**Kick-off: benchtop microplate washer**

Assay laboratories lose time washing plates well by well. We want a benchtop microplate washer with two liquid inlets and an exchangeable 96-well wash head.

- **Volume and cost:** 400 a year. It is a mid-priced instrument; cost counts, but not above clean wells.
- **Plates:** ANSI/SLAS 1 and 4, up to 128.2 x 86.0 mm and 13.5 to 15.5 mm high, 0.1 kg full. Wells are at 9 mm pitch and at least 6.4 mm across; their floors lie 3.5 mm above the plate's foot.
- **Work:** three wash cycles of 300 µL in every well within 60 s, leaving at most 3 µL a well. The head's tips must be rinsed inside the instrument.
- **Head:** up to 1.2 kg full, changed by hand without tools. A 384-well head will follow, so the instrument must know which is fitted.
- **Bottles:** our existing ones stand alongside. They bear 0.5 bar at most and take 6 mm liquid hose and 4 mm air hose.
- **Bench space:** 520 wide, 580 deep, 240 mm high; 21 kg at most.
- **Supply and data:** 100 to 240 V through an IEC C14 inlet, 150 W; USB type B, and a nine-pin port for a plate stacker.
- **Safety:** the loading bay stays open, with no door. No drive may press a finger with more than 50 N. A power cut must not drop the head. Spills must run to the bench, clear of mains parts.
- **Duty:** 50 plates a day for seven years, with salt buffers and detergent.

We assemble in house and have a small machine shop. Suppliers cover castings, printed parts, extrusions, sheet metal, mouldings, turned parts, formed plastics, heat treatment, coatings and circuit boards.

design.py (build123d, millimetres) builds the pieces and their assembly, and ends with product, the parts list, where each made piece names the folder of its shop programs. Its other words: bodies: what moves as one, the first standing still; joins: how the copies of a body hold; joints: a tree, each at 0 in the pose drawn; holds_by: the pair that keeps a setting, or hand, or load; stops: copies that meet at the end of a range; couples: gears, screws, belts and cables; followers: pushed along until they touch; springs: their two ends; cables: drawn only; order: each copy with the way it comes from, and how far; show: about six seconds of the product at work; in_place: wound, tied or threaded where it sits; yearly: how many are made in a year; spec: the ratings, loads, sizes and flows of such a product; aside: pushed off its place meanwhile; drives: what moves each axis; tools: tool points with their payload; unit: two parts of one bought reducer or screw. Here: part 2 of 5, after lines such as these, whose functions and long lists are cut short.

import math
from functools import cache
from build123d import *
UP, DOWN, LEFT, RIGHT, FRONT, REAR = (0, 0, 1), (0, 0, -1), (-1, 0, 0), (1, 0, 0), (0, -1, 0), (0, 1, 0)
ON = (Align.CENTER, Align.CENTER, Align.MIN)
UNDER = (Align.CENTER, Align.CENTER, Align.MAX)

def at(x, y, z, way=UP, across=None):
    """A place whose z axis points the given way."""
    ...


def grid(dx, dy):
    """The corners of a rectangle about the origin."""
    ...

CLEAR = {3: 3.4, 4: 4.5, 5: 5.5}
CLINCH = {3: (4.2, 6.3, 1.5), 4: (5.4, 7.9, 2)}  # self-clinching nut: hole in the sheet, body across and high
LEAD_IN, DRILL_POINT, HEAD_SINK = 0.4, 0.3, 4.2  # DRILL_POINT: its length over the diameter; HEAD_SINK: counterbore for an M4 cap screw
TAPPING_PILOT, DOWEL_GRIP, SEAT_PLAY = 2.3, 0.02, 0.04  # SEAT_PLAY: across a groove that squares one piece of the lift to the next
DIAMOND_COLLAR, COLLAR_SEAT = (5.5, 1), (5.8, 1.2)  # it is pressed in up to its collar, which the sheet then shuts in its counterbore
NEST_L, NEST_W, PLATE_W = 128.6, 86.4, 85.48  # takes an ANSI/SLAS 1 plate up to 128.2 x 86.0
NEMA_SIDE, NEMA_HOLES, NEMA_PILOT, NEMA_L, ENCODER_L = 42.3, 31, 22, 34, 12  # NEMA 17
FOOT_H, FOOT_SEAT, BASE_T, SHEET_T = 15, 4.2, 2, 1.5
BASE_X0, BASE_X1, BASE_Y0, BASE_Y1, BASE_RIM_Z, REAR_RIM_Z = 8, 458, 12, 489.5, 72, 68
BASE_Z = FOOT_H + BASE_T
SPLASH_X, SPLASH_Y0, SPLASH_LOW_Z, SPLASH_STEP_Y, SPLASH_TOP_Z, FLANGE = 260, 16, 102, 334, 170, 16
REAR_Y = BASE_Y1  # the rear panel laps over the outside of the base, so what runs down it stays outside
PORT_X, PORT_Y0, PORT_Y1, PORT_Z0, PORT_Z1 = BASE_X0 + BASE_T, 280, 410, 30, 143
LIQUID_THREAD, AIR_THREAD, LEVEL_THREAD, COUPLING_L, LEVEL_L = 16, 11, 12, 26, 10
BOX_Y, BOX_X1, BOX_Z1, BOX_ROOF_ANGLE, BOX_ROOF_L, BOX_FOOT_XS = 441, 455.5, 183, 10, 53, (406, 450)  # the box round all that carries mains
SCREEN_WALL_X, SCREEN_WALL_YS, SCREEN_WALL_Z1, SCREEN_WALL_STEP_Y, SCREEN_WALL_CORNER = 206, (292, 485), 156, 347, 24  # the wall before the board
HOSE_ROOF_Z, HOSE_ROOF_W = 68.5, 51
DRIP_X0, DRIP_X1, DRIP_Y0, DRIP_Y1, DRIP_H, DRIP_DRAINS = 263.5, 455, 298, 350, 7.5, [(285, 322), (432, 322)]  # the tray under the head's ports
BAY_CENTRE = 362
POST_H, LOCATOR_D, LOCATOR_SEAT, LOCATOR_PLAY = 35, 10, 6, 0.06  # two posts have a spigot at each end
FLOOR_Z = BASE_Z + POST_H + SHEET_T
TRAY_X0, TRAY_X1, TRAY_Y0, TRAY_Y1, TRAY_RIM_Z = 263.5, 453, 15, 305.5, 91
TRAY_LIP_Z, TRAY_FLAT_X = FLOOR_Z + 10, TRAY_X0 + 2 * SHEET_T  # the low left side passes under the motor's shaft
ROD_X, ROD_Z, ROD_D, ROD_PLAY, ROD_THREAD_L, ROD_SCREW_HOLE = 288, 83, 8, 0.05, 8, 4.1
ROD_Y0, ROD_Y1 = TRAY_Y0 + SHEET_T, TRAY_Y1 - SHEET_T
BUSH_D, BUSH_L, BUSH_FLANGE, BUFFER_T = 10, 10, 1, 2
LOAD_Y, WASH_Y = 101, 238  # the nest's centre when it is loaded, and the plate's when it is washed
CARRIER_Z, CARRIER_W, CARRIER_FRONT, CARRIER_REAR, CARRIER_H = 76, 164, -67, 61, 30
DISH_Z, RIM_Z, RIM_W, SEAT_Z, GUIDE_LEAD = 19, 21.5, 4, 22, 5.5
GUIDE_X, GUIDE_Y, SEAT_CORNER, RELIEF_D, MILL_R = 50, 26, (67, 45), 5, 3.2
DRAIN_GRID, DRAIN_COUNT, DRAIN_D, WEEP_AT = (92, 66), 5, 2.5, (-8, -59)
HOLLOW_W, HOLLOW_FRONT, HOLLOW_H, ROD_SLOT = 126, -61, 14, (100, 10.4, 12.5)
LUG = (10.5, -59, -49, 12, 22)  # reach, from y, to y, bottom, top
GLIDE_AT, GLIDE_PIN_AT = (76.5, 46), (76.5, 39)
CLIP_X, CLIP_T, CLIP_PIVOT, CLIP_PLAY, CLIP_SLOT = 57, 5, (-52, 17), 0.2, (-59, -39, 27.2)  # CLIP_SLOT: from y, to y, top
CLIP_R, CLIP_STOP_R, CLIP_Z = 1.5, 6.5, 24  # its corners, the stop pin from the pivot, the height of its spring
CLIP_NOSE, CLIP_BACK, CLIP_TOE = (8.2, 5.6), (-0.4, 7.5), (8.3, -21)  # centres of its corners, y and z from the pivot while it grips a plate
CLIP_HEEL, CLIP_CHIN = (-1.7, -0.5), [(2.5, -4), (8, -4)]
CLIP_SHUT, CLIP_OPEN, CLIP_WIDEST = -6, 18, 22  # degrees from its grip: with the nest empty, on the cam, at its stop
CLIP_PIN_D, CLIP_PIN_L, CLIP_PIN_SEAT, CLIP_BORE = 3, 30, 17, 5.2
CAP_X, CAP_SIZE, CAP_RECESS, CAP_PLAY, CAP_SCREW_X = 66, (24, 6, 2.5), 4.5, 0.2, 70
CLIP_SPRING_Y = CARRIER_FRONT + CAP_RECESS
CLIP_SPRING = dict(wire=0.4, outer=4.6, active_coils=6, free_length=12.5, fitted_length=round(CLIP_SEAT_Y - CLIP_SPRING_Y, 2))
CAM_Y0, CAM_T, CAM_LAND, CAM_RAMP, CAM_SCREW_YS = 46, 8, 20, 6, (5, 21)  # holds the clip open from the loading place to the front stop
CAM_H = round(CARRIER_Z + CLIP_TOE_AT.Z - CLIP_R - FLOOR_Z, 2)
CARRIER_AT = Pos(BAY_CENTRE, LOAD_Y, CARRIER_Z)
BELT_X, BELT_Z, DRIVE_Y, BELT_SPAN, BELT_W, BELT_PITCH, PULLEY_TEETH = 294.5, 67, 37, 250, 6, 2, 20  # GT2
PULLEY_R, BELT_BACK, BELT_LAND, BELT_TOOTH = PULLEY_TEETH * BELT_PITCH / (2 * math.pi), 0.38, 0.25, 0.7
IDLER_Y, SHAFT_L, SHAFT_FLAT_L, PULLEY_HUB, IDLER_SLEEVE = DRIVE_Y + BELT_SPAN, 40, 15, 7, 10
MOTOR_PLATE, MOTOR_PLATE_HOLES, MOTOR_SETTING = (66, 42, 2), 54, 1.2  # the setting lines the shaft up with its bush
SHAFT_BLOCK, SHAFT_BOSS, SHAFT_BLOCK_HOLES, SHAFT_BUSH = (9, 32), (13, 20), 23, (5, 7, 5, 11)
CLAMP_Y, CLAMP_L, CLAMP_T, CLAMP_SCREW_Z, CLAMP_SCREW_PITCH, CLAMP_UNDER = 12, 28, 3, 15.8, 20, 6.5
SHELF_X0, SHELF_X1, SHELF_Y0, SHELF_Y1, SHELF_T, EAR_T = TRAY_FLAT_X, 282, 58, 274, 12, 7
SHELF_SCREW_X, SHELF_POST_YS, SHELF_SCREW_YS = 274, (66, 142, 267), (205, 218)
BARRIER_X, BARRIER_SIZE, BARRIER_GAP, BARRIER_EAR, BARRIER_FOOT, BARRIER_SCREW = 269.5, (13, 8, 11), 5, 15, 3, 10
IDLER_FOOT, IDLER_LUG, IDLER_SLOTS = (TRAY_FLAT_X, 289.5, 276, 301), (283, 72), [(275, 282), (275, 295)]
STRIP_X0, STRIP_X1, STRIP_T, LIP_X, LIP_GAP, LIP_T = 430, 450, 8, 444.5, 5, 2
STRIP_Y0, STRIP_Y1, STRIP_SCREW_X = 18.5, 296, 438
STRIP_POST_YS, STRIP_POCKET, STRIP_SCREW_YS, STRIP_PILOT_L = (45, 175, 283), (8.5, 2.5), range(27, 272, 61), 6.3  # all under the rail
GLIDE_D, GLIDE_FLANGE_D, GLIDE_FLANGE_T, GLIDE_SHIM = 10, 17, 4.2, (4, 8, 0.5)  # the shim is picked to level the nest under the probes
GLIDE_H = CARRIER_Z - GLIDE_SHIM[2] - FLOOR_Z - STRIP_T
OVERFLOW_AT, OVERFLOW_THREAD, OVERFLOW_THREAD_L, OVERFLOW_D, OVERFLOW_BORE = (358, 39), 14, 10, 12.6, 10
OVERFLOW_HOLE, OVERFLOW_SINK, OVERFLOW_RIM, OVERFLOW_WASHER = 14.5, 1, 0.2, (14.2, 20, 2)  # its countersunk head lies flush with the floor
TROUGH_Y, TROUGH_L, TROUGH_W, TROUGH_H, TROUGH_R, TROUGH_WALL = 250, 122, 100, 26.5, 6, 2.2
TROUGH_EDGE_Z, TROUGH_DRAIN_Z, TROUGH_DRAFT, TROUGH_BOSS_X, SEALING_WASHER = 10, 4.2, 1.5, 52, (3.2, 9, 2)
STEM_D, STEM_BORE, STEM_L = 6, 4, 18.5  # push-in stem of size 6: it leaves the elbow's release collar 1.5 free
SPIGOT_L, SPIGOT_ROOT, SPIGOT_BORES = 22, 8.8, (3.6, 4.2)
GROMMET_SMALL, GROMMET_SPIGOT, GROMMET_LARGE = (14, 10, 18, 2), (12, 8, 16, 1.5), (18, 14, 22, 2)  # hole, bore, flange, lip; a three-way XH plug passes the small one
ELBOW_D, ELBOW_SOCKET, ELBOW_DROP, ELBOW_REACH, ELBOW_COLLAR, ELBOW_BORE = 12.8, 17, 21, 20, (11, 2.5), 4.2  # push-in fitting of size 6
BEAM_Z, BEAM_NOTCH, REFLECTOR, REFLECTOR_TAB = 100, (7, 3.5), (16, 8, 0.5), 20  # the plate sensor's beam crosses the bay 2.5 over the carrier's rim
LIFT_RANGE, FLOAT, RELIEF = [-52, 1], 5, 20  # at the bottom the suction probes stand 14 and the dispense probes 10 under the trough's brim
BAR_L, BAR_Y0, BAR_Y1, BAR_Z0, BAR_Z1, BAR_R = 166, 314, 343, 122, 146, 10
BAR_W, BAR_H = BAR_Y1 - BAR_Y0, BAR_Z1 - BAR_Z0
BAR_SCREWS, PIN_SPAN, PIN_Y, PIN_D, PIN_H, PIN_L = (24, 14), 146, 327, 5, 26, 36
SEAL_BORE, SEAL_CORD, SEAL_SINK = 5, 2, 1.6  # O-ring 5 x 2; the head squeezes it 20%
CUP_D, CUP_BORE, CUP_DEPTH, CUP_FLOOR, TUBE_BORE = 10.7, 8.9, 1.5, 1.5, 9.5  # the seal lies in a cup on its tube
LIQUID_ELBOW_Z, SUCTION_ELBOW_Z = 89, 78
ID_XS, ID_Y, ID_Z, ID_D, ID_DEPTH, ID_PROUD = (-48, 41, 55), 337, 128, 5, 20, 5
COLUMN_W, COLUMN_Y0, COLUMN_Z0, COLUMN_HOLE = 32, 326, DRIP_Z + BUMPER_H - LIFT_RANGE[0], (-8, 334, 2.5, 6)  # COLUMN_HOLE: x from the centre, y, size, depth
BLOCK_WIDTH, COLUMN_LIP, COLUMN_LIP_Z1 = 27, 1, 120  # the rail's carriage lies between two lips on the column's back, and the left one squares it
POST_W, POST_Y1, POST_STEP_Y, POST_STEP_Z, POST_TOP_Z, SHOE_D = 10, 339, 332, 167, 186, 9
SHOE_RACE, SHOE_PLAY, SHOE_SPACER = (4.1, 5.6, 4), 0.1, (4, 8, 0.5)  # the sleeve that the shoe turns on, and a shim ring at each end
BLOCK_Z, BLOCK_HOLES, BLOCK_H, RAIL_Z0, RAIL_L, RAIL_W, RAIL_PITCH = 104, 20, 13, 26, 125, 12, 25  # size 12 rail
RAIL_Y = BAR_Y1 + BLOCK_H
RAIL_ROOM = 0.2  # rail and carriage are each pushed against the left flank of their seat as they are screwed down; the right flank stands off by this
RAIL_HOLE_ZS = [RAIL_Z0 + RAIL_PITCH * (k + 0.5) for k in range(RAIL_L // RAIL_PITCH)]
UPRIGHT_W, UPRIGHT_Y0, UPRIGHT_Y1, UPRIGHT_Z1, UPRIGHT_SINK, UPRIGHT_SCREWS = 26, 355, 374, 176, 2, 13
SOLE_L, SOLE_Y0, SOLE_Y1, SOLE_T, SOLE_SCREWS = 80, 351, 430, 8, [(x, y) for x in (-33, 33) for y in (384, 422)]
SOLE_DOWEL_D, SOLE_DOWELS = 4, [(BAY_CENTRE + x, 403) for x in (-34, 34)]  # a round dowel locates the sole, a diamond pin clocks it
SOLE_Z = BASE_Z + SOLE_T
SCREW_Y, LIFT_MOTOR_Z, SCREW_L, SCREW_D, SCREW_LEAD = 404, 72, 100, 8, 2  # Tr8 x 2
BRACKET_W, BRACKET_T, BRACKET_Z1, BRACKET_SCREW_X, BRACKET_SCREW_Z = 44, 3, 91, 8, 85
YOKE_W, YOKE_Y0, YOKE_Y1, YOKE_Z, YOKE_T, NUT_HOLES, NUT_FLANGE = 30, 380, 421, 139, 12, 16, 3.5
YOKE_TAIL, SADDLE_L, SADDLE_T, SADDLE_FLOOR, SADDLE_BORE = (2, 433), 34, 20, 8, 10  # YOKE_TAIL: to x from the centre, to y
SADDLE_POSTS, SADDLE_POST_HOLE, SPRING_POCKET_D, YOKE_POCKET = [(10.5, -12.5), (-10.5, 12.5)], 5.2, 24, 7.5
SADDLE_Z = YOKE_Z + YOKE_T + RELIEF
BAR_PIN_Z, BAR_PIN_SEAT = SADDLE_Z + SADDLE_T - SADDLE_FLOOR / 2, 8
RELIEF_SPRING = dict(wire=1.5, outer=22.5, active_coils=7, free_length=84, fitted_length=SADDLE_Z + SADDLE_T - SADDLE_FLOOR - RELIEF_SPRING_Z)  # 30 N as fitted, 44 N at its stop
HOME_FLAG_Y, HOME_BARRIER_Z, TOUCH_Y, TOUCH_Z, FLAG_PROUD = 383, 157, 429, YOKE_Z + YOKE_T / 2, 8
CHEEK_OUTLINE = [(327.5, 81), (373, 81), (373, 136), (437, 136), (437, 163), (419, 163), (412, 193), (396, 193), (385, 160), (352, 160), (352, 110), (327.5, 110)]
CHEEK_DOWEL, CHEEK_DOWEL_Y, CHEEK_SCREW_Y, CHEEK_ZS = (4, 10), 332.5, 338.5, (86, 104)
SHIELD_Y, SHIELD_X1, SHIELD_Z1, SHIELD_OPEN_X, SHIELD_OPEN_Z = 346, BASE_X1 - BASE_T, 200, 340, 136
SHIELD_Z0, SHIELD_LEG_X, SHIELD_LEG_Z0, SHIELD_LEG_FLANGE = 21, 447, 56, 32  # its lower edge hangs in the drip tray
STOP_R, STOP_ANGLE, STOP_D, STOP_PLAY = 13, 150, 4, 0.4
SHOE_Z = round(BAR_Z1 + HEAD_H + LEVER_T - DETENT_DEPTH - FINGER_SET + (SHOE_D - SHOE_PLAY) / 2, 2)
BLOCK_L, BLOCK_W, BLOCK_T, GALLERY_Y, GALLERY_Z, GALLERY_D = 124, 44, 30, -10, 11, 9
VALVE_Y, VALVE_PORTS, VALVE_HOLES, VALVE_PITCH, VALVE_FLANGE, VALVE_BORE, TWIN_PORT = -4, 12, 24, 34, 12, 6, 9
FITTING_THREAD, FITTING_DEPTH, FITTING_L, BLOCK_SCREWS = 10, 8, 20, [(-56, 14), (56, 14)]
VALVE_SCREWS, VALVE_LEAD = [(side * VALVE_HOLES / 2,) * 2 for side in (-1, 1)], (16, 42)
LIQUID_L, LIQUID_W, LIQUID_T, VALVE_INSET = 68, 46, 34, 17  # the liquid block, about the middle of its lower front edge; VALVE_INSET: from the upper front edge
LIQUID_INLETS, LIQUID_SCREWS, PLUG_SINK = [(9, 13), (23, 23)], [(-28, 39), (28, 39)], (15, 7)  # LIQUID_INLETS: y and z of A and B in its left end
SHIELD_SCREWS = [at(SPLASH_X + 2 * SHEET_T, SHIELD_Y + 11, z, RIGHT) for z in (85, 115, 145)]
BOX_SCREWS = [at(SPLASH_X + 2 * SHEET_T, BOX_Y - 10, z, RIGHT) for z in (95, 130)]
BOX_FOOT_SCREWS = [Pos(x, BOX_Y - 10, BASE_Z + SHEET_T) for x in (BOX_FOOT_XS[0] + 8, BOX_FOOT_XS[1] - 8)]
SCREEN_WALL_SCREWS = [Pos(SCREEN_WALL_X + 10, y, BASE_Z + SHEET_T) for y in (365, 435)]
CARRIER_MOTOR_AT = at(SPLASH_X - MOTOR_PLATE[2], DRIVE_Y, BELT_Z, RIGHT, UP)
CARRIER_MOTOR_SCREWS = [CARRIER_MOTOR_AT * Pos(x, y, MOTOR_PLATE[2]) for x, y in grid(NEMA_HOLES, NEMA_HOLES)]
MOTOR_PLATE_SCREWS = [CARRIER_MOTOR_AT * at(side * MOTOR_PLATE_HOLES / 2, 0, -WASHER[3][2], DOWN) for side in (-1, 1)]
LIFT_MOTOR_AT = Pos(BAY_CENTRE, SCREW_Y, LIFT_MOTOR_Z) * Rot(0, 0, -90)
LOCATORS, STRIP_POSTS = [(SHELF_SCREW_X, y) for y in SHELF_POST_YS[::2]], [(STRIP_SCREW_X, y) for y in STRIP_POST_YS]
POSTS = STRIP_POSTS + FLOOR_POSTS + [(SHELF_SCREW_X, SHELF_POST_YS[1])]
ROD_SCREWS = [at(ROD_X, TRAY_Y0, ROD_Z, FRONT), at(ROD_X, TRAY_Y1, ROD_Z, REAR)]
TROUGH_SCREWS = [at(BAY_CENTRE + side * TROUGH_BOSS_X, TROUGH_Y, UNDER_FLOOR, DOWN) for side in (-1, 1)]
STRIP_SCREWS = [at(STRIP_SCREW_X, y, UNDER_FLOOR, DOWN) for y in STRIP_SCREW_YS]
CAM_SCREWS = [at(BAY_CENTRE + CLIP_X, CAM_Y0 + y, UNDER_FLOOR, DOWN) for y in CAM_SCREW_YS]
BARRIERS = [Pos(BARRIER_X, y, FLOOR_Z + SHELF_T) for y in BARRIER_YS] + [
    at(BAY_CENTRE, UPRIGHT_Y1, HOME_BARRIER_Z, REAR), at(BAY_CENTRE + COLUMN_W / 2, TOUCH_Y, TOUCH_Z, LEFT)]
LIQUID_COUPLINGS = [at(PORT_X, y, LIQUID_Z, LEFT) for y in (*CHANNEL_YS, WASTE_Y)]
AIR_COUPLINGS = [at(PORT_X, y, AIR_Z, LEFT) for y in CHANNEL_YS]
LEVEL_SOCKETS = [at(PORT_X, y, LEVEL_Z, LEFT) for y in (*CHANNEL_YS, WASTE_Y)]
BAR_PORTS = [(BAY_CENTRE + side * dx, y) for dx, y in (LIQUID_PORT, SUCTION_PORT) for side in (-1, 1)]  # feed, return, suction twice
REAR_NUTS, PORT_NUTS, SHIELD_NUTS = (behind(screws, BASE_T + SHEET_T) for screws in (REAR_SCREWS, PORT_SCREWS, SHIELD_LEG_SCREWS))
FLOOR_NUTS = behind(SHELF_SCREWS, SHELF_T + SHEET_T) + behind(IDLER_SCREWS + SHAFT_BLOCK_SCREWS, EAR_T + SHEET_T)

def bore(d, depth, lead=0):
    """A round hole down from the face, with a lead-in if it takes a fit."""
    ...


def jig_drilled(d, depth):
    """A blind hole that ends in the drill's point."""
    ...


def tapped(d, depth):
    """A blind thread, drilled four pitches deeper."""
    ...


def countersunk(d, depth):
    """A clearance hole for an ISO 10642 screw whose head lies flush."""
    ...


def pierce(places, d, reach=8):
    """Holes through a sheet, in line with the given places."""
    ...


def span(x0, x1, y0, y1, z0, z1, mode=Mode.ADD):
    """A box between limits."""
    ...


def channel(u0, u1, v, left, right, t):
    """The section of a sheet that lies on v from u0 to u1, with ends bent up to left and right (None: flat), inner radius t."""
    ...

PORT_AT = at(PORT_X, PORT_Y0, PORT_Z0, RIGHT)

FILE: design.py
def make_port_panel():
    with BuildPart() as panel:
        with BuildSketch():
            RectangleRounded(PORT_Y1 - PORT_Y0, PORT_Z1 - PORT_Z0, 3, align=Align.MIN)
        extrude(amount=SHEET_T)
        with Locations(PORT_AT.inverse()):
            pierce(PORT_NUTS, CLINCH[3][0])
            for places, thread in ((LIQUID_COUPLINGS, LIQUID_THREAD), (AIR_COUPLINGS, AIR_THREAD), (LEVEL_SOCKETS, LEVEL_THREAD)):
                pierce(places, thread + 0.3)
    return panel.part


TRAY_AT = Pos(TRAY_X0, TRAY_Y0, FLOOR_Z - SHEET_T)


def welded_tray(width, length, left, right, ends):
    """A tray whose end walls close over its sides. The corners are welded tight; the beads are not drawn."""
    bend, gap = 2 * SHEET_T, 0.2
    with BuildPart() as tray:
        with BuildSketch(Plane.YZ.offset(bend)):
            add(channel(0, length, 0, ends, ends, SHEET_T))
        extrude(amount=width - 2 * bend)
        with BuildSketch(Plane.XZ.offset(-bend)):
            add(channel(0, width, 0, left, right, SHEET_T))
        extrude(amount=-(length - 2 * bend))
        for y in (0, length - SHEET_T):
            span(0, width, y, y + SHEET_T, bend + 1, ends)
        for x, top in ((0, left), (width - SHEET_T, right)):
            span(x, x + SHEET_T, SHEET_T + gap, length - SHEET_T - gap, bend + 1, top)
    return tray.part


def drain_seat():
    """The countersunk hole of a drain, at the places that are current."""
    bore(OVERFLOW_HOLE, SHEET_T, OVERFLOW_SINK)


def make_bay_floor():  # the screws that enter it from above are set with thread sealant, which is not drawn
    lip, rim = (z - FLOOR_Z + SHEET_T for z in (TRAY_LIP_Z, TRAY_RIM_Z))
    with BuildPart() as tray:
        add(welded_tray(TRAY_X1 - TRAY_X0, TRAY_Y1 - TRAY_Y0, lip, rim, rim))
        with Locations(TRAY_AT.inverse()):
            span(TRAY_X1 - SHEET_T, TRAY_X1, WASH_Y - REFLECTOR_TAB / 2, WASH_Y + REFLECTOR_TAB / 2, TRAY_RIM_Z, SPLASH_LOW_Z)  # bears the reflector under the deck
            floor = lambda points: [(x, y, FLOOR_Z) for x, y in points]
            pierce(floor(POSTS), CLEAR[4])
            pierce(floor(LOCATORS), LOCATOR_SEAT)  # these and the rod's holes are made in one jig, after bending
            pierce(ROD_SCREWS, ROD_SCREW_HOLE)
            pierce(FLOOR_NUTS, CLINCH[3][0])
            pierce(TROUGH_SCREWS + STRIP_SCREWS + CAM_SCREWS, CLEAR[3])
            pierce(floor([(BAY_CENTRE, TROUGH_Y)]), GROMMET_SPIGOT[0])
            with Locations(*floor([OVERFLOW_AT])):
                drain_seat()
    return tray.part


LOCATOR_SPIGOTS = (BASE_T - 0.2, SHEET_T - 0.2)


def make_locating_post():
    with BuildPart() as post:
        Cylinder(LOCATOR_D / 2, POST_H, align=ON)
        for end, length in zip((at(0, 0, 0, DOWN), at(0, 0, POST_H)), LOCATOR_SPIGOTS):
            with Locations(end):
                Cylinder((LOCATOR_SEAT - LOCATOR_PLAY) / 2, length, align=ON)
                with Locations((0, 0, length)):
                    tapped(4, 10)
        rims = post.edges().filter_by(GeomType.CIRCLE).filter_by(lambda edge: edge.radius > 2.5).sort_by(Axis.Z)
        chamfer([rims[0], rims[-1]], 0.3)
    return post.part


DRIP_AT = Pos(DRIP_X0, DRIP_Y0, BASE_Z)


def make_drip_tray():  # takes what runs from the head's ports and elbows; its two drains hold it down
    with BuildPart() as tray:
        add(welded_tray(DRIP_X1 - DRIP_X0, DRIP_Y1 - DRIP_Y0, DRIP_H, DRIP_H, DRIP_H))
        with Locations(*[(x - DRIP_X0, y - DRIP_Y0, SHEET_T) for x, y in DRIP_DRAINS]):
            drain_seat()
    return tray.part


SHIELD_AT = Pos(SPLASH_X + SHEET_T, SHIELD_Y, BASE_Z)


def make_tower_shield():
    bend = 2 * SHEET_T
    width, open_x, leg_x = (x - SPLASH_X - SHEET_T for x in (SHIELD_X1, SHIELD_OPEN_X, SHIELD_LEG_X))
    bottom, top, open_z, leg_z, flange_z = (z - BASE_Z for z in (SHIELD_Z0, SHIELD_Z1, SHIELD_OPEN_Z, SHIELD_LEG_Z0, SPLASH_TOP_Z))
    with BuildPart() as shield:
        with BuildSketch(Plane.XZ):
            Polygon((2 * bend, bottom), (open_x, bottom), (open_x, open_z), (leg_x, open_z), (leg_x, leg_z), (width - bend, leg_z), (width - bend, top),
                    (2 * bend, top), align=None)
        extrude(amount=-SHEET_T)
        with BuildSketch(Plane.XY.offset(10)):  # flange on the splash wall
            add(channel(0, 10, 0, FLANGE + 2, None, SHEET_T))
        extrude(amount=flange_z - 10)
        with BuildSketch(Plane.XY.offset(leg_z)):  # flange on the right wall of the base
            add(channel(leg_x, width, 0, None, SHIELD_LEG_FLANGE, SHEET_T))
        extrude(amount=top - leg_z)
        with Locations(SHIELD_AT.inverse()):
            pierce(SHIELD_SCREWS, CLEAR[3])
            pierce(SHIELD_NUTS, CLINCH[3][0])
    return shield.part


BOX_AT = Pos(SPLASH_X + SHEET_T, BOX_Y, BASE_Z)


def make_mains_box():  # shuts supply, inlet, switch and their wires off from the bay; its roof sheds what enters the vents behind the rear panel
    bend, lean = 2 * SHEET_T, math.radians(BOX_ROOF_ANGLE)
    width, foot_x0, foot_x1 = (x - SPLASH_X - SHEET_T for x in (BOX_X1, *BOX_FOOT_XS))
    top, side_z0, flange_z1 = (z - BASE_Z for z in (BOX_Z1, BASE_RIM_Z + 1, SPLASH_TOP_Z))
    with BuildPart() as box:
        with BuildSketch(Plane.YZ.offset(bend + 1)) as section:  # front wall and roof
            with BuildLine():
                FilletPolyline((0, 0.5), (0, top), (BOX_ROOF_L * math.cos(lean), top - BOX_ROOF_L * math.sin(lean)), radius=bend)
                offset(amount=SHEET_T, side=Side.RIGHT)
            make_face()
        extrude(amount=width - 2 * bend - 2)
        with BuildSketch(Plane.XY.offset(side_z0)):  # right side, over the wall of the base
            add(channel(width - 10, width, 0, None, REAR_Y - BOX_Y, SHEET_T))
        extrude(amount=flange_z1 - side_z0)
        span(width - 10, width, 0, SHEET_T, 2 * bend, side_z0 - 2)
        with BuildSketch(Plane(at(0, SHEET_T, flange_z1, DOWN))):  # flange on the splash wall
            add(channel(0, 10, 0, FLANGE + 2, None, SHEET_T))
        extrude(amount=flange_z1 - 0.5)
        span(foot_x0 - 2, width, 0, SHEET_T, 0, 2 * bend, Mode.SUBTRACT)
        with BuildSketch(Plane.YZ.offset(foot_x0)):  # foot
            add(channel(-FLANGE, SHEET_T, 0, None, 10, SHEET_T))
        extrude(amount=foot_x1 - foot_x0)
        with Locations(BOX_AT.inverse()):
            pierce(BOX_SCREWS, CLEAR[3])
            pierce(BOX_FOOT_SCREWS, CLEAR[4])
    return box.part


SCREEN_WALL_AT = Pos(SCREEN_WALL_X, SCREEN_WALL_YS[0], BASE_Z)


def make_board_shield():  # parts the board from valves and hoses; the hoses pass under its roof and the leads over its top
    length, step = SCREEN_WALL_YS[1] - SCREEN_WALL_YS[0], SCREEN_WALL_STEP_Y - SCREEN_WALL_YS[0]
    top, roof = SCREEN_WALL_Z1 - BASE_Z, HOSE_ROOF_Z - BASE_Z
    with BuildPart() as shield:
        for y0, y1, z, reach in ((0, step - 2, roof, HOSE_ROOF_W), (step, length, 0, FLANGE + 2)):
            with BuildSketch(Plane.XZ.offset(-y0)):
                add(channel(0, reach, z, top, None, SHEET_T))
            extrude(amount=y0 - y1)
        span(0, SHEET_T, step - 2, step, roof + 5, top)
        with BuildSketch(Plane.YZ):  # it follows the slope of the cover, under the display
            Polygon((0, top - SCREEN_WALL_CORNER), (step, top), (0, top), align=None)
        extrude(amount=SHEET_T, mode=Mode.SUBTRACT)
        with Locations(SCREEN_WALL_AT.inverse()):
            pierce(SCREEN_WALL_SCREWS, CLEAR[4])
    return shield.part


# ---- Carrier axis
def carrier_dish():
    """The shallow dish in the carrier, between its rim and the four triangular seats."""
    quarter = lambda y: [(GUIDE_X, y), (GUIDE_X, SEAT_CORNER[1]), (SEAT_CORNER[0], GUIDE_Y), (CARRIER_W / 2 - RIM_W, GUIDE_Y)]
    right = [(x, -y) for x, y in quarter(-CARRIER_FRONT - RIM_W)] + quarter(CARRIER_REAR - RIM_W)[::-1]
    return right + [(-x, y) for x, y in right[::-1]]


CLIP_PINS = [at(CARRIER_W / 2, CLIP_PIVOT[0] + y, CLIP_PIVOT[1], RIGHT) for y in (0, CLIP_STOP_R)]


def make_carrier():
    half, rod = CARRIER_W / 2, (ROD_X - BAY_CENTRE, ROD_Z - CARRIER_Z)
    reach, lug_y0, lug_y1, lug_z0, lug_z1 = LUG
    with BuildPart() as carrier:
        span(-half, half, CARRIER_FRONT, CARRIER_REAR, 0, CARRIER_H)
        with BuildSketch(Plane.XY.offset(lug_z0)) as lug:
            Polygon((-half + 5, lug_y0 - 6), (-half + 5, lug_y1 + 6), (-half, lug_y1 + 6), (-half, lug_y1), (-half - reach, lug_y1), (-half - reach, lug_y0), (-half, lug_y0), (-half, lug_y0 - 6), align=None)
            fillet([v for v in lug.vertices() if v.X == -half and v.Y in (lug_y0, lug_y1)], MILL_R)
        extrude(amount=lug_z1 - lug_z0)
        with BuildSketch(Plane.XY.offset(DISH_Z)) as dish:
            Polygon(*carrier_dish(), align=None)
            fillet([v for v in dish.vertices() if abs(v.X) > half - RIM_W - 1 or abs(v.Y) > SEAT_CORNER[1] + 1], MILL_R)
        extrude(amount=CARRIER_H, mode=Mode.SUBTRACT)
        span(-GUIDE_X, GUIDE_X, CARRIER_FRONT, CARRIER_REAR, RIM_Z, CARRIER_H, Mode.SUBTRACT)
        span(-half, half, -GUIDE_Y, GUIDE_Y, RIM_Z, CARRIER_H, Mode.SUBTRACT)
        span(-NEST_L / 2, NEST_L / 2, -NEST_W / 2, NEST_W / 2, SEAT_Z, CARRIER_H, Mode.SUBTRACT)  # ANSI/SLAS 1 nest
        with BuildSketch(Plane.XY.offset(CARRIER_H)):
            RectangleRounded(NEST_L + 2 * GUIDE_LEAD, NEST_W + 2 * GUIDE_LEAD, GUIDE_LEAD + 1)
        extrude(amount=-GUIDE_LEAD, taper=45, mode=Mode.SUBTRACT)
        with Locations(*[(x, y, CARRIER_H) for x, y in grid(NEST_L - 2, NEST_W - 2)]):
            bore(RELIEF_D, CARRIER_H - SEAT_Z)
        steps = [k / (DRAIN_COUNT - 1) - 0.5 for k in range(DRAIN_COUNT)]
        with Locations(*[(i * DRAIN_GRID[0], j * DRAIN_GRID[1], DISH_Z) for i in steps for j in steps if 0.5 in (abs(i), abs(j))], (*WEEP_AT, DISH_Z)):
            bore(DRAIN_D, 6)
        with BuildSketch():  # hollow that passes over the trough, and the room round the rod
            with Locations((0, HOLLOW_FRONT)):
                RectangleRounded(HOLLOW_W, 150, 8.5, align=(Align.CENTER, Align.MIN))
        extrude(amount=HOLLOW_H, mode=Mode.SUBTRACT)
        with BuildSketch(), Locations((rod[0], (CARRIER_FRONT + CARRIER_REAR) / 2)):
            SlotOverall(*ROD_SLOT[:2], rotation=90)
        extrude(amount=ROD_SLOT[2], mode=Mode.SUBTRACT)
        with Locations(at(rod[0], CARRIER_FRONT, rod[1], FRONT), at(rod[0], CARRIER_REAR, rod[1], REAR)):
            bore(BUSH_D, 25, LEAD_IN)
        with Locations((*GLIDE_AT, CARRIER_H)):
            bore(CLEAR[4], CARRIER_H)
            bore(7.6, HEAD_SINK)
        with Locations((*GLIDE_PIN_AT, CARRIER_H)):
            bore(DRAIN_D, 6)
        with Locations(*[at(-half, CLAMP_Y + side * CLAMP_SCREW_PITCH / 2, CLAMP_SCREW_Z, LEFT) for side in (-1, 1)]):
            tapped(3, 6)
        with BuildSketch(Plane.XZ.offset(-CARRIER_FRONT)), Locations((CAP_X, CLIP_Z)):
            RectangleRounded(*CAP_SIZE[:2], 1.8)
        extrude(amount=-CAP_RECESS, mode=Mode.SUBTRACT)
        with BuildSketch(), Locations((CLIP_X, sum(CLIP_SLOT[:2]) / 2)):  # the clip stands in this slot
            SlotOverall(CLIP_SLOT[1] - CLIP_SLOT[0], CLIP_T + CLIP_PLAY, rotation=90)
        extrude(amount=CLIP_SLOT[2], mode=Mode.SUBTRACT)
        with Locations(*CLIP_PINS):  # its pivot and its stop
            bore(CLIP_PIN_D - DOWEL_GRIP, CLIP_PIN_L + 2)
            bore(CLIP_PIN_D + 0.3, CLIP_PIN_L + 2 - CLIP_PIN_SEAT, LEAD_IN)
        with Locations(at(CLIP_X, CLIP_SPRING_Y, CLIP_Z, FRONT)):
            bore(CLIP_BORE, CLIP_SPRING["fitted_length"])
        with Locations(at(CAP_SCREW_X, CLIP_SPRING_Y, CLIP_Z, FRONT)):
            tapped(3, 6.5)
    return carrier.part


def make_guide_rod():
    length = ROD_Y1 - ROD_Y0
    with BuildPart() as rod:
        Cylinder((ROD_D - ROD_PLAY) / 2, length, align=ON)  # runs in 8 mm bushes
        chamfer(rod.edges().filter_by(GeomType.CIRCLE), LEAD_IN)
        with Locations(at(0, 0, 0, DOWN), at(0, 0, length)):
            tapped(4, ROD_THREAD_L)
    return rod.part


def make_plate_clip():  # a rocker: its nose presses the plate against the rear guides, and its toe rides up on the cam at the loading place
    play = math.degrees(CLIP_PLAY / CLIP_STOP_R)
    arc = CenterArc((0, 0), CLIP_STOP_R, play - CLIP_WIDEST, CLIP_WIDEST - CLIP_SHUT - 2 * play)  # the slot for the stop pin
    with BuildPart() as clip:
        with BuildSketch(Plane.YZ) as side:
            Polygon(CLIP_NOSE, CLIP_BACK, CLIP_HEEL, CLIP_TOE, *CLIP_CHIN, align=None)
            offset(amount=CLIP_R)
            fillet(side.vertices().filter_by_position(Axis.Y, -2 * CLIP_STOP_R, -CLIP_PIN_D).sort_by(Axis.X)[0], CLIP_R + 0.1)
            SlotArc(arc, CLIP_PIN_D + 2 * CLIP_PLAY, mode=Mode.SUBTRACT)
            Circle(CLIP_PIN_D / 2 + 0.05, mode=Mode.SUBTRACT)
        extrude(amount=CLIP_T / 2, both=True)
    return clip.part


def make_clip_cam():
    length = CAM_LAND + CAM_RAMP
    with BuildPart() as cam:
        with BuildSketch(Plane.YZ) as side:
            Polygon((0, 0), (length, 0), (length, CAM_H - CAM_RAMP), (CAM_LAND, CAM_H), (0, CAM_H), align=None)
            fillet(side.vertices().group_by(Axis.Y)[-1], 2)
        extrude(amount=CAM_T / 2, both=True)
        with Locations(*[at(0, y, 0, DOWN) for y in CAM_SCREW_YS]):
            tapped(3, 7.5)
    return cam.part


def coil_spring(sizes):
    with BuildPart() as spring:
        Cylinder(sizes["outer"] / 2, sizes["fitted_length"], align=ON)
        Hole(sizes["outer"] / 2 - sizes["wire"])
    return spring.part


def make_clip_spring():
    return coil_spring(CLIP_SPRING)


def make_clip_cap():
    with BuildPart() as cap:
        with BuildSketch():
            RectangleRounded(CAP_SIZE[0] - CAP_PLAY, CAP_SIZE[1] - CAP_PLAY, 1.8)
            with Locations((CAP_SCREW_X - CAP_X, 0)):
                Circle(1.6, mode=Mode.SUBTRACT)
        extrude(amount=CAP_SIZE[2])
    return cap.part

def make_glide_foot():
    with BuildPart() as foot:
        Cylinder(GLIDE_FLANGE_D / 2, GLIDE_FLANGE_T, align=ON)
        Cylinder(GLIDE_D / 2, GLIDE_H, align=ON)
        chamfer(foot.edges().group_by(Axis.Z)[0], LEAD_IN)
        with Locations((0, 0, GLIDE_H)):
            bore(4, GLIDE_H)
    return foot.part


GLIDE_SECTION = [(0, 0), (STRIP_X1 - STRIP_X0, 0), (STRIP_X1 - STRIP_X0, STRIP_T + LIP_GAP + LIP_T), (LIP_X - STRIP_X0, STRIP_T + LIP_GAP + LIP_T),
                 (LIP_X - STRIP_X0, STRIP_T + LIP_GAP), (STRIP_X1 - STRIP_X0 - LIP_T, STRIP_T + LIP_GAP), (STRIP_X1 - STRIP_X0 - LIP_T, STRIP_T), (0, STRIP_T)]


def make_glide_rail():
    with BuildPart() as rail:
        with BuildSketch(Plane.XZ):
            Polygon(*GLIDE_SECTION, align=None)
        extrude(amount=STRIP_Y0 - STRIP_Y1)
        for ys, size in ((STRIP_POST_YS, STRIP_POCKET), (STRIP_SCREW_YS, (TAPPING_PILOT, STRIP_PILOT_L))):  # room for the posts' screws, and pilots for its own
            with Locations(*[at(STRIP_SCREW_X - STRIP_X0, y - STRIP_Y0, 0, DOWN) for y in ys]):
                jig_drilled(*size)
    return rail.part


SHELF_AT = Pos(SHELF_X0, SHELF_Y0, FLOOR_Z)


def make_sensor_rail():
    with BuildPart() as rail:
        Box(SHELF_X1 - SHELF_X0, SHELF_Y1 - SHELF_Y0, SHELF_T, align=Align.MIN)
        for d, ys in ((4, SHELF_POST_YS), (3, SHELF_SCREW_YS)):
            with Locations(*[(SHELF_SCREW_X - SHELF_X0, y - SHELF_Y0, SHELF_T) for y in ys]):
                countersunk(d, SHELF_T)
        with Locations(*[SHELF_AT.inverse() * place for place in BARRIERS[:2]]):
            bore(2.1, SHELF_T)
            with Locations((0, -BARRIER_SCREW, 0)):
                bore(3, SHELF_T)
    return rail.part


IDLER_AT = Pos(IDLER_FOOT[1], IDLER_Y, FLOOR_Z)


def make_idler_block():  # its slots set the belt's tension
    x0, x1, y0, y1 = IDLER_FOOT
    with BuildPart() as block:
        span(x0 - x1, 0, y0 - IDLER_Y, y1 - IDLER_Y, 0, EAR_T)
        span(IDLER_LUG[0] - x1, 0, y0 - IDLER_Y, y1 - IDLER_Y, 0, IDLER_LUG[1] - FLOOR_Z)
        with BuildSketch(), Locations(*[(x - x1, y - IDLER_Y) for x, y in IDLER_SLOTS]):
            SlotOverall(7.4, CLEAR[3], rotation=90)
        extrude(amount=EAR_T, mode=Mode.SUBTRACT)
        with Locations(at(0, 0, BELT_Z - FLOOR_Z, RIGHT)):
            bore(3, x1 - IDLER_LUG[0])
    return block.part


def make_motor_plate():  # lets the motor be set and changed from the dry side
    with BuildPart() as plate:
        with BuildSketch():
            RectangleRounded(*MOTOR_PLATE[:2], 3)
        extrude(amount=MOTOR_PLATE[2])
        with Locations(CARRIER_MOTOR_AT.inverse()):
            pierce([CARRIER_MOTOR_AT], NEMA_PILOT + 0.3)
            pierce(CARRIER_MOTOR_SCREWS, CLEAR[3])
            pierce(MOTOR_PLATE_SCREWS, 3 + MOTOR_SETTING)
    return plate.part


def make_shaft_block():  # bears the belt's pull beside the pulley
    with BuildPart() as block:
        Box(*SHAFT_BLOCK, EAR_T, align=ON)
        Box(SHAFT_BLOCK[0], *SHAFT_BOSS, align=ON)
        with Locations(*[(0, side * SHAFT_BLOCK_HOLES / 2, EAR_T) for side in (-1, 1)]):
            bore(CLEAR[3], EAR_T)
        with Locations(at(SHAFT_BLOCK[0] / 2, 0, BELT_Z - FLOOR_Z, RIGHT)):
            bore(SHAFT_BUSH[1], SHAFT_BLOCK[0], LEAD_IN)
    return block.part


CLAMP_AT = CARRIER_AT * Pos(-CARRIER_W / 2, CLAMP_Y, 0)


def make_belt_clamp():  # the belt slides in sideways; the blade on the left breaks the light barriers
    origin = CLAMP_AT.position
    belt, line, flag = BELT_X - origin.X, BELT_Z + PULLEY_R - origin.Z, BARRIER_X - origin.X
    with BuildPart() as clamp:
        span(-CLAMP_T, 0, -CLAMP_L / 2, CLAMP_L / 2, -CLAMP_UNDER, CLAMP_SCREW_Z + 4)
        span(0, belt + BELT_W / 2 + 1, -CLAMP_L / 2, CLAMP_L / 2, -CLAMP_UNDER, 0)
        span(flag - 1, 0, -4, 4, 3, 7)
        span(flag - 1, flag + 1, -4, 4, -5, 7)
        start = belt - BELT_W / 2 - 0.3
        span(start, start + 10, -CLAMP_L, CLAMP_L, line - BELT_LAND - 0.1, line + BELT_BACK + 0.1, Mode.SUBTRACT)
        with Locations((start, 0, line - BELT_LAND - BELT_TOOTH - 0.1)), GridLocations(1, BELT_PITCH, 1, CLAMP_L // BELT_PITCH + 1):
            Box(10, 1.2, 1, align=(Align.MIN, Align.CENTER, Align.MIN), mode=Mode.SUBTRACT)
        pierce([at(0, side * CLAMP_SCREW_PITCH / 2, CLAMP_SCREW_Z, LEFT) for side in (-1, 1)], CLEAR[3])
    return clamp.part


def trough_form(inset):
    """The drafted outside of the trough, or with an inset the prism that its basin is cut from."""
    with BuildPart() as form:
        with BuildSketch(Plane.XY.offset(TROUGH_H)):
            RectangleRounded(TROUGH_L - 2 * inset, TROUGH_W - 2 * inset, TROUGH_R - inset)
        extrude(amount=-TROUGH_H, taper=TROUGH_DRAFT)
    return form.part


def trough_funnel(drop):
    """All that lies above the four floor facets, lowered by drop."""
    with BuildPart() as funnel:
        for plane, half, mode in ((Plane.XZ, TROUGH_L / 2, Mode.ADD), (Plane.YZ, TROUGH_W / 2, Mode.INTERSECT)):
            with BuildSketch(plane):
                Polygon((0, TROUGH_DRAIN_Z - drop), (half, TROUGH_EDGE_Z - drop), (half, 40), (-half, 40), (-half, TROUGH_EDGE_Z - drop), align=None)
            extrude(amount=TROUGH_L, both=True, mode=mode)
    return funnel.part


@cache
def trough_basin():
    with BuildPart() as basin:
        add(trough_form(TROUGH_WALL))
        add(trough_funnel(0), mode=Mode.INTERSECT)
        fillet([e for e in basin.edges() if e.center().Z < TROUGH_EDGE_Z], 1.5)
        with Locations((0, 0, TROUGH_DRAIN_Z + 1)):
            Cone(SPIGOT_BORES[1] / 2, SPIGOT_BORES[1] / 2 + 1.9, 2, align=UNDER)
        with Locations((0, 0, -SPIGOT_L)):
            Cone(SPIGOT_BORES[0] / 2, SPIGOT_BORES[1] / 2, TROUGH_DRAIN_Z + SPIGOT_L - 1, align=ON)
    return basin.part


@cache
def moulded_trough():
    foot = TROUGH_WALL - 0.6 + TROUGH_H * math.tan(math.radians(TROUGH_DRAFT))
    with BuildPart() as underside:
        with BuildSketch():
            RectangleRounded(TROUGH_L - 2 * foot, TROUGH_W - 2 * foot, TROUGH_R - foot)
        extrude(amount=TROUGH_EDGE_Z, taper=1)
        add(trough_funnel(TROUGH_WALL), mode=Mode.SUBTRACT)
    with BuildPart() as trough:
        add(trough_form(0))
        add(underside.part, mode=Mode.SUBTRACT)
        with Locations((0, 0, -SPIGOT_L)):  # drain spigot
            Cone(SPIGOT_ROOT / 2 - 0.3, SPIGOT_ROOT / 2, SPIGOT_L + TROUGH_DRAIN_Z, align=ON)
        with Locations((-TROUGH_BOSS_X, 0, 0), (TROUGH_BOSS_X, 0, 0)):  # screw bosses
            Cone(2.8, 2.9, TROUGH_EDGE_Z - 2, align=ON)
            Cone(TAPPING_PILOT / 2 + 0.06, TAPPING_PILOT / 2 - 0.05, TROUGH_EDGE_Z - 3, align=ON, mode=Mode.SUBTRACT)
        add(trough_basin(), mode=Mode.SUBTRACT)
    return trough.part


def make_trough():
    with BuildPart() as trough:
        add(moulded_trough())
        with BuildSketch(Plane.XY.offset(-SPIGOT_L)):  # the spigot is milled to a push-in stem of size 6
            Circle(SPIGOT_ROOT)
            Circle(STEM_D / 2, mode=Mode.SUBTRACT)
        extrude(amount=STEM_L, mode=Mode.SUBTRACT)
    return trough.part


OVERFLOW_L, TRAY_DRAIN_L, OVERFLOW_CHAMFER = FLOOR_Z - FOOT_H + 2, OVERFLOW_THREAD_L + 2, (OVERFLOW_THREAD - OVERFLOW_D) / 2
OVERFLOW_HEAD_D, OVERFLOW_RELIEF = OVERFLOW_HOLE + 2 * (OVERFLOW_SINK - OVERFLOW_RIM), 1.5


def drain(length):
    """A tube that leads spills out under the base; a nut draws its head flush into the sheet."""
    tube, crest, head, edge = OVERFLOW_D / 2, OVERFLOW_THREAD / 2, OVERFLOW_HEAD_D / 2, OVERFLOW_CHAMFER
    with BuildPart() as body:
        with BuildSketch(Plane.XZ):
            Polygon((0, -length), (tube - 0.3, -length), (tube, 0.3 - length), (tube, -OVERFLOW_THREAD_L), (crest, edge - OVERFLOW_THREAD_L),
                    (crest, -SHEET_T - OVERFLOW_RELIEF), (tube, -SHEET_T - OVERFLOW_RELIEF), (tube, -SHEET_T), (crest, -SHEET_T), (crest, crest - head - OVERFLOW_RIM),
                    (head, -OVERFLOW_RIM), (head, 0), (0, 0), align=None)
        revolve(axis=Axis.Z)
        Hole(OVERFLOW_BORE / 2)
    return body.part


def make_overflow_drain():
    return drain(OVERFLOW_L)


def make_tray_drain():
    return drain(TRAY_DRAIN_L)


# ---- Lift
BAR_AT = Pos(BAY_CENTRE, BAR_Y0, BAR_Z1)
BAR_SCREW_PLACES = [at(BAY_CENTRE + x, BAR_Y0, BAR_Z1 - BAR_H / 2 + z, FRONT) for x, z in grid(*BAR_SCREWS)]
BAR_DOWEL = at(BAY_CENTRE - BAR_SCREWS[0] / 2, BAR_Y0, BAR_Z1 - BAR_H / 2, FRONT)


def make_crossbar():
    seat = COLUMN_Y0 - BAR_Y0
    with BuildPart() as bar:
        with BuildSketch():
            RectangleRounded(BAR_L, BAR_W, BAR_R, align=(Align.CENTER, Align.MIN))
        extrude(amount=-BAR_H)
        span(-(COLUMN_W + SEAT_PLAY) / 2, (COLUMN_W + SEAT_PLAY) / 2, seat, BAR_W, -BAR_H, 0, Mode.SUBTRACT)
        with Locations(BAR_AT.inverse()):
            with Locations(*[(x, y, BAR_Z1) for x, y in BAR_PORTS]):
                bore(TUBE_BORE, BAR_H)
                bore(CUP_D + 0.1, SEAL_SINK + CUP_FLOOR, 0.2)
            with Locations(*[(BAY_CENTRE + side * PIN_SPAN / 2, PIN_Y, BAR_Z1) for side in (-1, 1)]):
                bore(PIN_D - DOWEL_GRIP, BAR_H, LEAD_IN)
            with Locations(*BAR_SCREW_PLACES):
                bore(CLEAR[4], seat)
                bore(7.6, HEAD_SINK)
            with Locations(BAR_DOWEL):
                bore(3 + DOWEL_GRIP, seat, LEAD_IN)
            with Locations(*[at(BAY_CENTRE + x, ID_Y, BAR_Z0, DOWN) for x in ID_XS]):  # head sensors
                bore(ID_D + 0.1, ID_DEPTH, LEAD_IN)
            with Locations(*[at(BAY_CENTRE + x, BAR_Y0, ID_Z, FRONT) for x in ID_XS]):  # their set screws
                bore(3, ID_Y - BAR_Y0)
                bore(3.3, 12)
    return bar.part


TUBE_SEAT, TUBE_GRIP, RIB_D, RIB_ROOT, RIB_PITCH = BAR_H - SEAL_SINK, 0.06, 9.3, 8, 4


def tube_length(elbow_z):
    return BAR_Z1 - SEAL_SINK - (elbow_z + ELBOW_DROP - ELBOW_SOCKET)


def tube_ribs(elbow_z):
    """How far each rib's upper face lies under the seal."""
    return [TUBE_SEAT + k * RIB_PITCH for k in range(int((tube_length(elbow_z) - TUBE_SEAT - STEM_L + RIB_PITCH / 2) // RIB_PITCH))]


def port_tube(elbow_z):
    """A cup for the seal, the pressed seat, ribs below the crossbar, and a push-in stem of size 6 for the elbow."""
    with BuildPart() as tube:
        Cylinder(STEM_D / 2, tube_length(elbow_z), align=UNDER)
        chamfer(tube.edges().group_by(Axis.Z)[0], LEAD_IN)
        Cylinder(RIB_ROOT / 2, tube_ribs(elbow_z)[-1], align=UNDER)  # the ribs end above the elbow's socket
        Cylinder((TUBE_BORE + TUBE_GRIP) / 2, TUBE_SEAT - 1, align=UNDER)
        with Locations((0, 0, 1 - TUBE_SEAT)):
            Cone(RIB_D / 2, (TUBE_BORE + TUBE_GRIP) / 2, 1, align=UNDER)
        with Locations((0, 0, CUP_DEPTH)):
            Cylinder(CUP_D / 2, CUP_DEPTH + CUP_FLOOR, align=UNDER)
            bore(CUP_BORE, CUP_DEPTH)
        with Locations(*[(0, 0, -depth) for depth in tube_ribs(elbow_z)]):
            Cylinder(RIB_D / 2, RIB_PITCH / 2, align=UNDER)
        Hole(STEM_BORE / 2)
        with Locations(at(0, 0, -tube_length(elbow_z), DOWN)):
            bore(STEM_BORE, 1, LEAD_IN / 2)
    return tube.part


def make_liquid_tube():
    return port_tube(LIQUID_ELBOW_Z)


def make_suction_tube():
    return port_tube(SUCTION_ELBOW_Z)


COLUMN_AT = Pos(BAY_CENTRE, COLUMN_Y0, COLUMN_Z0)
BLOCK_SCREW_PLACES = [at(BAY_CENTRE + x, COLUMN_Y0, BLOCK_Z + z, FRONT) for x, z in grid(BLOCK_HOLES, BLOCK_HOLES)]
SHOE_AT = at(BAY_CENTRE, POST_STEP_Y, SHOE_Z, FRONT)
CHEEK_SCREWS, CHEEK_DOWELS = ([at(BAY_CENTRE + side * COLUMN_W / 2, y, z, (side, 0, 0)) for side in (-1, 1) for z in CHEEK_ZS] for y in (CHEEK_SCREW_Y, CHEEK_DOWEL_Y))


def make_lift_column():
    thick, top = BAR_Y1 - COLUMN_Y0, BAR_Z1 - COLUMN_Z0
    with BuildPart() as column:
        span(-COLUMN_W / 2, COLUMN_W / 2, 0, thick, 0, top)
        span(-COLUMN_W / 2, COLUMN_W / 2, thick, thick + COLUMN_LIP, 0, COLUMN_LIP_Z1 - COLUMN_Z0)
        span(-BLOCK_WIDTH / 2, BLOCK_WIDTH / 2 + RAIL_ROOM, thick, thick + COLUMN_LIP, 0, top, Mode.SUBTRACT)
        span(-POST_W / 2, POST_W / 2, 0, POST_Y1 - COLUMN_Y0, top, POST_STEP_Z - COLUMN_Z0)
        span(-POST_W / 2, POST_W / 2, POST_STEP_Y - COLUMN_Y0, POST_Y1 - COLUMN_Y0, top, POST_TOP_Z - COLUMN_Z0)
        with Locations(COLUMN_AT.inverse()):
            with Locations(*BAR_SCREW_PLACES), Locations((0, 0, BAR_Y0 - COLUMN_Y0)):
                tapped(4, 10)
            with Locations(BAR_DOWEL * Pos(0, 0, BAR_Y0 - COLUMN_Y0)):
                bore(3 - DOWEL_GRIP, thick, LEAD_IN)
            with Locations(*BLOCK_SCREW_PLACES):
                bore(CLEAR[3], thick)
                bore(6, 4)
            with Locations(*CHEEK_SCREWS):
                tapped(3, 6)
            with Locations(*CHEEK_DOWELS):
                bore(CHEEK_DOWEL[0] - DOWEL_GRIP, COLUMN_W / 2, LEAD_IN)
            with Locations(*CHEEK_DOWELS[1::2]):
                bore(*COLLAR_SEAT)
            with Locations(SHOE_AT):
                bore(4, POST_Y1 - POST_STEP_Y)
            with Locations((BAY_CENTRE + COLUMN_HOLE[0], COLUMN_HOLE[1], BAR_Z1)):
                jig_drilled(*COLUMN_HOLE[2:])
    return column.part


def make_lock_shoe():  # a solid, hardened roller, which runs up the lever's ramp
    with BuildPart() as shoe:
        Cylinder(SHOE_D / 2, SHOE_RACE[2] - SHOE_PLAY, align=ON)
        chamfer(shoe.edges().filter_by(GeomType.CIRCLE), 0.3)
        Hole((SHOE_RACE[1] + SHOE_PLAY) / 2)
    return shoe.part


def make_shoe_race():  # hardened, and greased when it is fitted
    with BuildPart() as race:
        Cylinder(SHOE_RACE[1] / 2, SHOE_RACE[2], align=ON)
        Hole(SHOE_RACE[0] / 2)
    return race.part


def make_lift_cheek():  # hangs on a bar of the saddle by its slot; a dowel and a diamond pin in reamed holes take the load to the column
    y0, z0 = CHEEK_OUTLINE[0]
    with BuildPart() as cheek:
        with BuildSketch() as flat:
            Polygon(*[(y - y0, z - z0) for y, z in CHEEK_OUTLINE], align=None)
            fillet(flat.vertices(), 3)
            with Locations((-y0, -z0)):
                with Locations((SCREW_Y, BAR_PIN_Z - FLOAT / 2)):
                    SlotOverall(FLOAT + 4, 4.3, rotation=90, mode=Mode.SUBTRACT)
                for y, d in ((CHEEK_SCREW_Y, CLEAR[3]), (CHEEK_DOWEL_Y, CHEEK_DOWEL[0] + DOWEL_GRIP)):
                    with Locations(*[(y, z) for z in CHEEK_ZS]):
                        Circle(d / 2, mode=Mode.SUBTRACT)
                for rise, d in ((0, 2.1), (BARRIER_SCREW, CLINCH[3][0])):
                    with Locations((TOUCH_Y, TOUCH_Z + rise)):
                        Circle(d / 2, mode=Mode.SUBTRACT)
        extrude(amount=SHEET_T)
    return cheek.part


NUT_AT, SADDLE_AT = Pos(BAY_CENTRE, SCREW_Y, YOKE_Z), Pos(BAY_CENTRE, SCREW_Y, SADDLE_Z)
FLAGS = [at(0, HOME_FLAG_Y - SCREW_Y, YOKE_T), at(YOKE_TAIL[0], TOUCH_Y - SCREW_Y, TOUCH_Z - YOKE_Z, RIGHT)]  # the second leaves its beam whichever way the mount is held back
BAR_SEATS = [at(side * YOKE_W / 2, 0, BAR_PIN_Z - SADDLE_Z, (side, 0, 0)) for side in (-1, 1)]


def make_lift_yoke():  # carries the nut and both flags
    half, front, rear, tail_x, tail_y = YOKE_W / 2, YOKE_Y0 - SCREW_Y, YOKE_Y1 - SCREW_Y, YOKE_TAIL[0], YOKE_TAIL[1] - SCREW_Y
    with BuildPart() as yoke:
        with BuildSketch() as plan:
            Polygon((-half, front), (half, front), (half, rear), (tail_x, rear), (tail_x, tail_y), (-half, tail_y), align=None)
            fillet(plan.vertices().filter_by(lambda v: math.dist((v.X, v.Y), (tail_x, rear)) < 0.1), MILL_R)
        extrude(amount=YOKE_T)
        with Locations(at(0, 0, 0, DOWN)):
            bore(10.4, YOKE_T, LEAD_IN)
        with Locations((0, 0, YOKE_T)):
            bore(SPRING_POCKET_D, YOKE_POCKET, LEAD_IN)
            for spots, d in (([(0, side * NUT_HOLES / 2) for side in (-1, 1)], 3), (SADDLE_POSTS, 4)):
                with Locations(*spots):
                    bore(d, YOKE_T)
        for flag, depth in zip(FLAGS, (YOKE_T, half + tail_x)):
            with Locations(flag):
                bore(2.5 - DOWEL_GRIP, depth, LEAD_IN)
    return yoke.part


def make_yoke_saddle():  # the spring holds it under the heads of its posts; it gives way when a finger holds the rising mount back
    with BuildPart() as saddle:
        Box(YOKE_W, SADDLE_L, SADDLE_T, align=ON)
        with Locations(at(0, 0, 0, DOWN)):
            bore(SPRING_POCKET_D, SADDLE_T - SADDLE_FLOOR, LEAD_IN)
        with Locations((0, 0, SADDLE_T)):
            bore(SADDLE_BORE, SADDLE_FLOOR)
            with Locations(*SADDLE_POSTS):
                bore(SADDLE_POST_HOLE, SADDLE_T)
        with Locations(*BAR_SEATS):
            bore(4 - DOWEL_GRIP, YOKE_W / 2, LEAD_IN)
    return saddle.part


def make_relief_spring():
    return coil_spring(RELIEF_SPRING)


UPRIGHT_AT = Pos(BAY_CENTRE, UPRIGHT_Y0, SOLE_Z - UPRIGHT_SINK)
UPRIGHT_SCREW_PLACES = [at(BAY_CENTRE + side * UPRIGHT_SCREWS / 2, (UPRIGHT_Y0 + UPRIGHT_Y1) / 2 + 2, BASE_Z, DOWN) for side in (-1, 1)]
BRACKET_SCREWS = [at(BAY_CENTRE + side * BRACKET_SCREW_X, UPRIGHT_Y1, BRACKET_SCREW_Z, REAR) for side in (-1, 1)]
TOP_STOP = at(BAY_CENTRE - 9, UPRIGHT_Y1, YOKE_Z + YOKE_T + LIFT_RANGE[1] + STOP_D / 2, REAR)


def make_lift_upright():
    thick, height = UPRIGHT_Y1 - UPRIGHT_Y0, UPRIGHT_Z1 - SOLE_Z + UPRIGHT_SINK
    with BuildPart() as upright:
        span(-UPRIGHT_W / 2, UPRIGHT_W / 2, 0, thick, 0, height)
        span(-RAIL_W / 2, RAIL_W / 2 + RAIL_ROOM, 0, RAIL_Y - UPRIGHT_Y0, 0, height, Mode.SUBTRACT)  # seat of the size 12 rail
        with Locations(UPRIGHT_AT.inverse()):
            with Locations(*[at(BAY_CENTRE, RAIL_Y, z, FRONT) for z in RAIL_HOLE_ZS]):
                tapped(3, 7.5)
            with Locations(*UPRIGHT_SCREW_PLACES), Locations((0, 0, UPRIGHT_SINK - SOLE_T)):
                tapped(5, 12)
            with Locations(*BRACKET_SCREWS):
                tapped(4, 9)
            with Locations(BARRIERS[2]):
                bore(2.1, 4)
                with Locations((0, -BARRIER_SCREW, 0)):
                    tapped(3, 6)
            with Locations(TOP_STOP):
                bore(STOP_D - DOWEL_GRIP, thick, LEAD_IN)
    return upright.part


SOLE_AT, SOLE_DIAMOND_AT = Pos(BAY_CENTRE, SOLE_Y0, BASE_Z), at(*SOLE_DOWELS[1], BASE_Z, DOWN)


def make_lift_sole():
    with BuildPart() as sole:
        with BuildSketch():
            RectangleRounded(SOLE_L, SOLE_Y1 - SOLE_Y0, 4, align=(Align.CENTER, Align.MIN))
        extrude(amount=SOLE_T)
        span(-SOLE_L, SOLE_L, UPRIGHT_Y0 - SOLE_Y0 - SEAT_PLAY / 2, UPRIGHT_Y1 - SOLE_Y0 + SEAT_PLAY / 2, SOLE_T - UPRIGHT_SINK, SOLE_T, Mode.SUBTRACT)
        with Locations(*[(x, y - SOLE_Y0, SOLE_T) for x, y in SOLE_SCREWS]):
            bore(CLEAR[4], SOLE_T)
        with Locations(*[(x - BAY_CENTRE, y - SOLE_Y0, SOLE_T) for x, y in SOLE_DOWELS]):
            bore(SOLE_DOWEL_D - DOWEL_GRIP, SOLE_T, LEAD_IN)
        with Locations(SOLE_AT.inverse() * SOLE_DIAMOND_AT):
            bore(*COLLAR_SEAT)
        with Locations(*[SOLE_AT.inverse() * place for place in UPRIGHT_SCREW_PLACES]):
            countersunk(5, SOLE_T)
    return sole.part


BRACKET_AT = Pos(BAY_CENTRE, UPRIGHT_Y1, LIFT_MOTOR_Z)
LIFT_MOTOR_SCREWS = [LIFT_MOTOR_AT * Pos(x, y, BRACKET_T) for x, y in grid(NEMA_HOLES, NEMA_HOLES)]


def make_motor_bracket():
    with BuildPart() as bracket:
        with BuildSketch(Plane.YZ):
            add(channel(0, 10, 0, BRACKET_Z1 - LIFT_MOTOR_Z, None, BRACKET_T))
        extrude(amount=UPRIGHT_W / 2, both=True)
        with BuildSketch(), Locations((0, SCREW_Y - UPRIGHT_Y1)):
            RectangleRounded(BRACKET_W, BRACKET_W, 3)
        extrude(amount=BRACKET_T)
        with Locations(BRACKET_AT.inverse()):
            pierce([LIFT_MOTOR_AT], NEMA_PILOT + 0.3)
            pierce(LIFT_MOTOR_SCREWS, CLEAR[3])
            pierce(BRACKET_SCREWS, CLEAR[4])
    return bracket.part


# ---- Manifolds
OUTLET_Y = VALVE_Y + VALVE_PORTS / 2
GALLERY_END, TWIN_END = at(BLOCK_L / 2, GALLERY_Y, GALLERY_Z, RIGHT), at(-BLOCK_L / 2, OUTLET_Y, GALLERY_Z, LEFT)


def valve_block(stations, side_ports=(), top_ports=()):
    """A gallery from the right end, and for each valve a hole into it, a hole to the side and two threads."""
    outlets = side_ports or stations
    with BuildPart() as block:
        Box(BLOCK_L, BLOCK_W, BLOCK_T, align=ON)
        with Locations(GALLERY_END):
            bore(GALLERY_D, BLOCK_L / 2 + VALVE_PITCH + 5)
            bore(FITTING_THREAD, FITTING_DEPTH)
        with Locations(*[(x, y, BLOCK_T) for x in stations for y in (GALLERY_Y, OUTLET_Y)]):
            bore(VALVE_BORE, BLOCK_T - GALLERY_Z)
        with Locations(*[at(x, BLOCK_W / 2, GALLERY_Z, REAR) for x in outlets]):
            bore(VALVE_BORE + 1, BLOCK_W / 2 - OUTLET_Y + 4)
            if side_ports:
                tapped(FITTING_THREAD, FITTING_DEPTH)
        for x in top_ports:
            with Locations((x, GALLERY_Y, BLOCK_T)):
                bore(GALLERY_D, BLOCK_T - GALLERY_Z - 6)
                bore(VALVE_BORE, BLOCK_T - GALLERY_Z)
                bore(FITTING_THREAD, FITTING_DEPTH)
        for x in set(stations) - set(outlets):  # one valve serves both suction hoses, through a plugged hole from the left end
            with Locations(TWIN_END):
                bore(VALVE_BORE + 0.5, BLOCK_L / 2 + x + TWIN_PORT)
                tapped(FITTING_THREAD, FITTING_DEPTH)
        with Locations(*[(x + dx, VALVE_Y + dy, BLOCK_T) for x in stations for dx, dy in VALVE_SCREWS]):
            tapped(3, 9.5)
        with Locations(*[(x, y, BLOCK_T) for x, y in BLOCK_SCREWS]):
            bore(CLEAR[4], BLOCK_T)
    return block.part


NEAR_PORT, FAR_PORT = VALVE_INSET - VALVE_PORTS / 2, VALVE_INSET + VALVE_PORTS / 2  # from the liquid block's upper front edge
LIQUID_OUTLET = at(VALVE_PITCH / 2, 0, LIQUID_T - FAR_PORT, FRONT)
LIQUID_FEEDS = [at(-LIQUID_L / 2, y, z, LEFT) for y, z in LIQUID_INLETS]
LINK_END = at(LIQUID_L / 2 - PLUG_SINK[1], NEAR_PORT, LIQUID_T - NEAR_PORT, RIGHT)
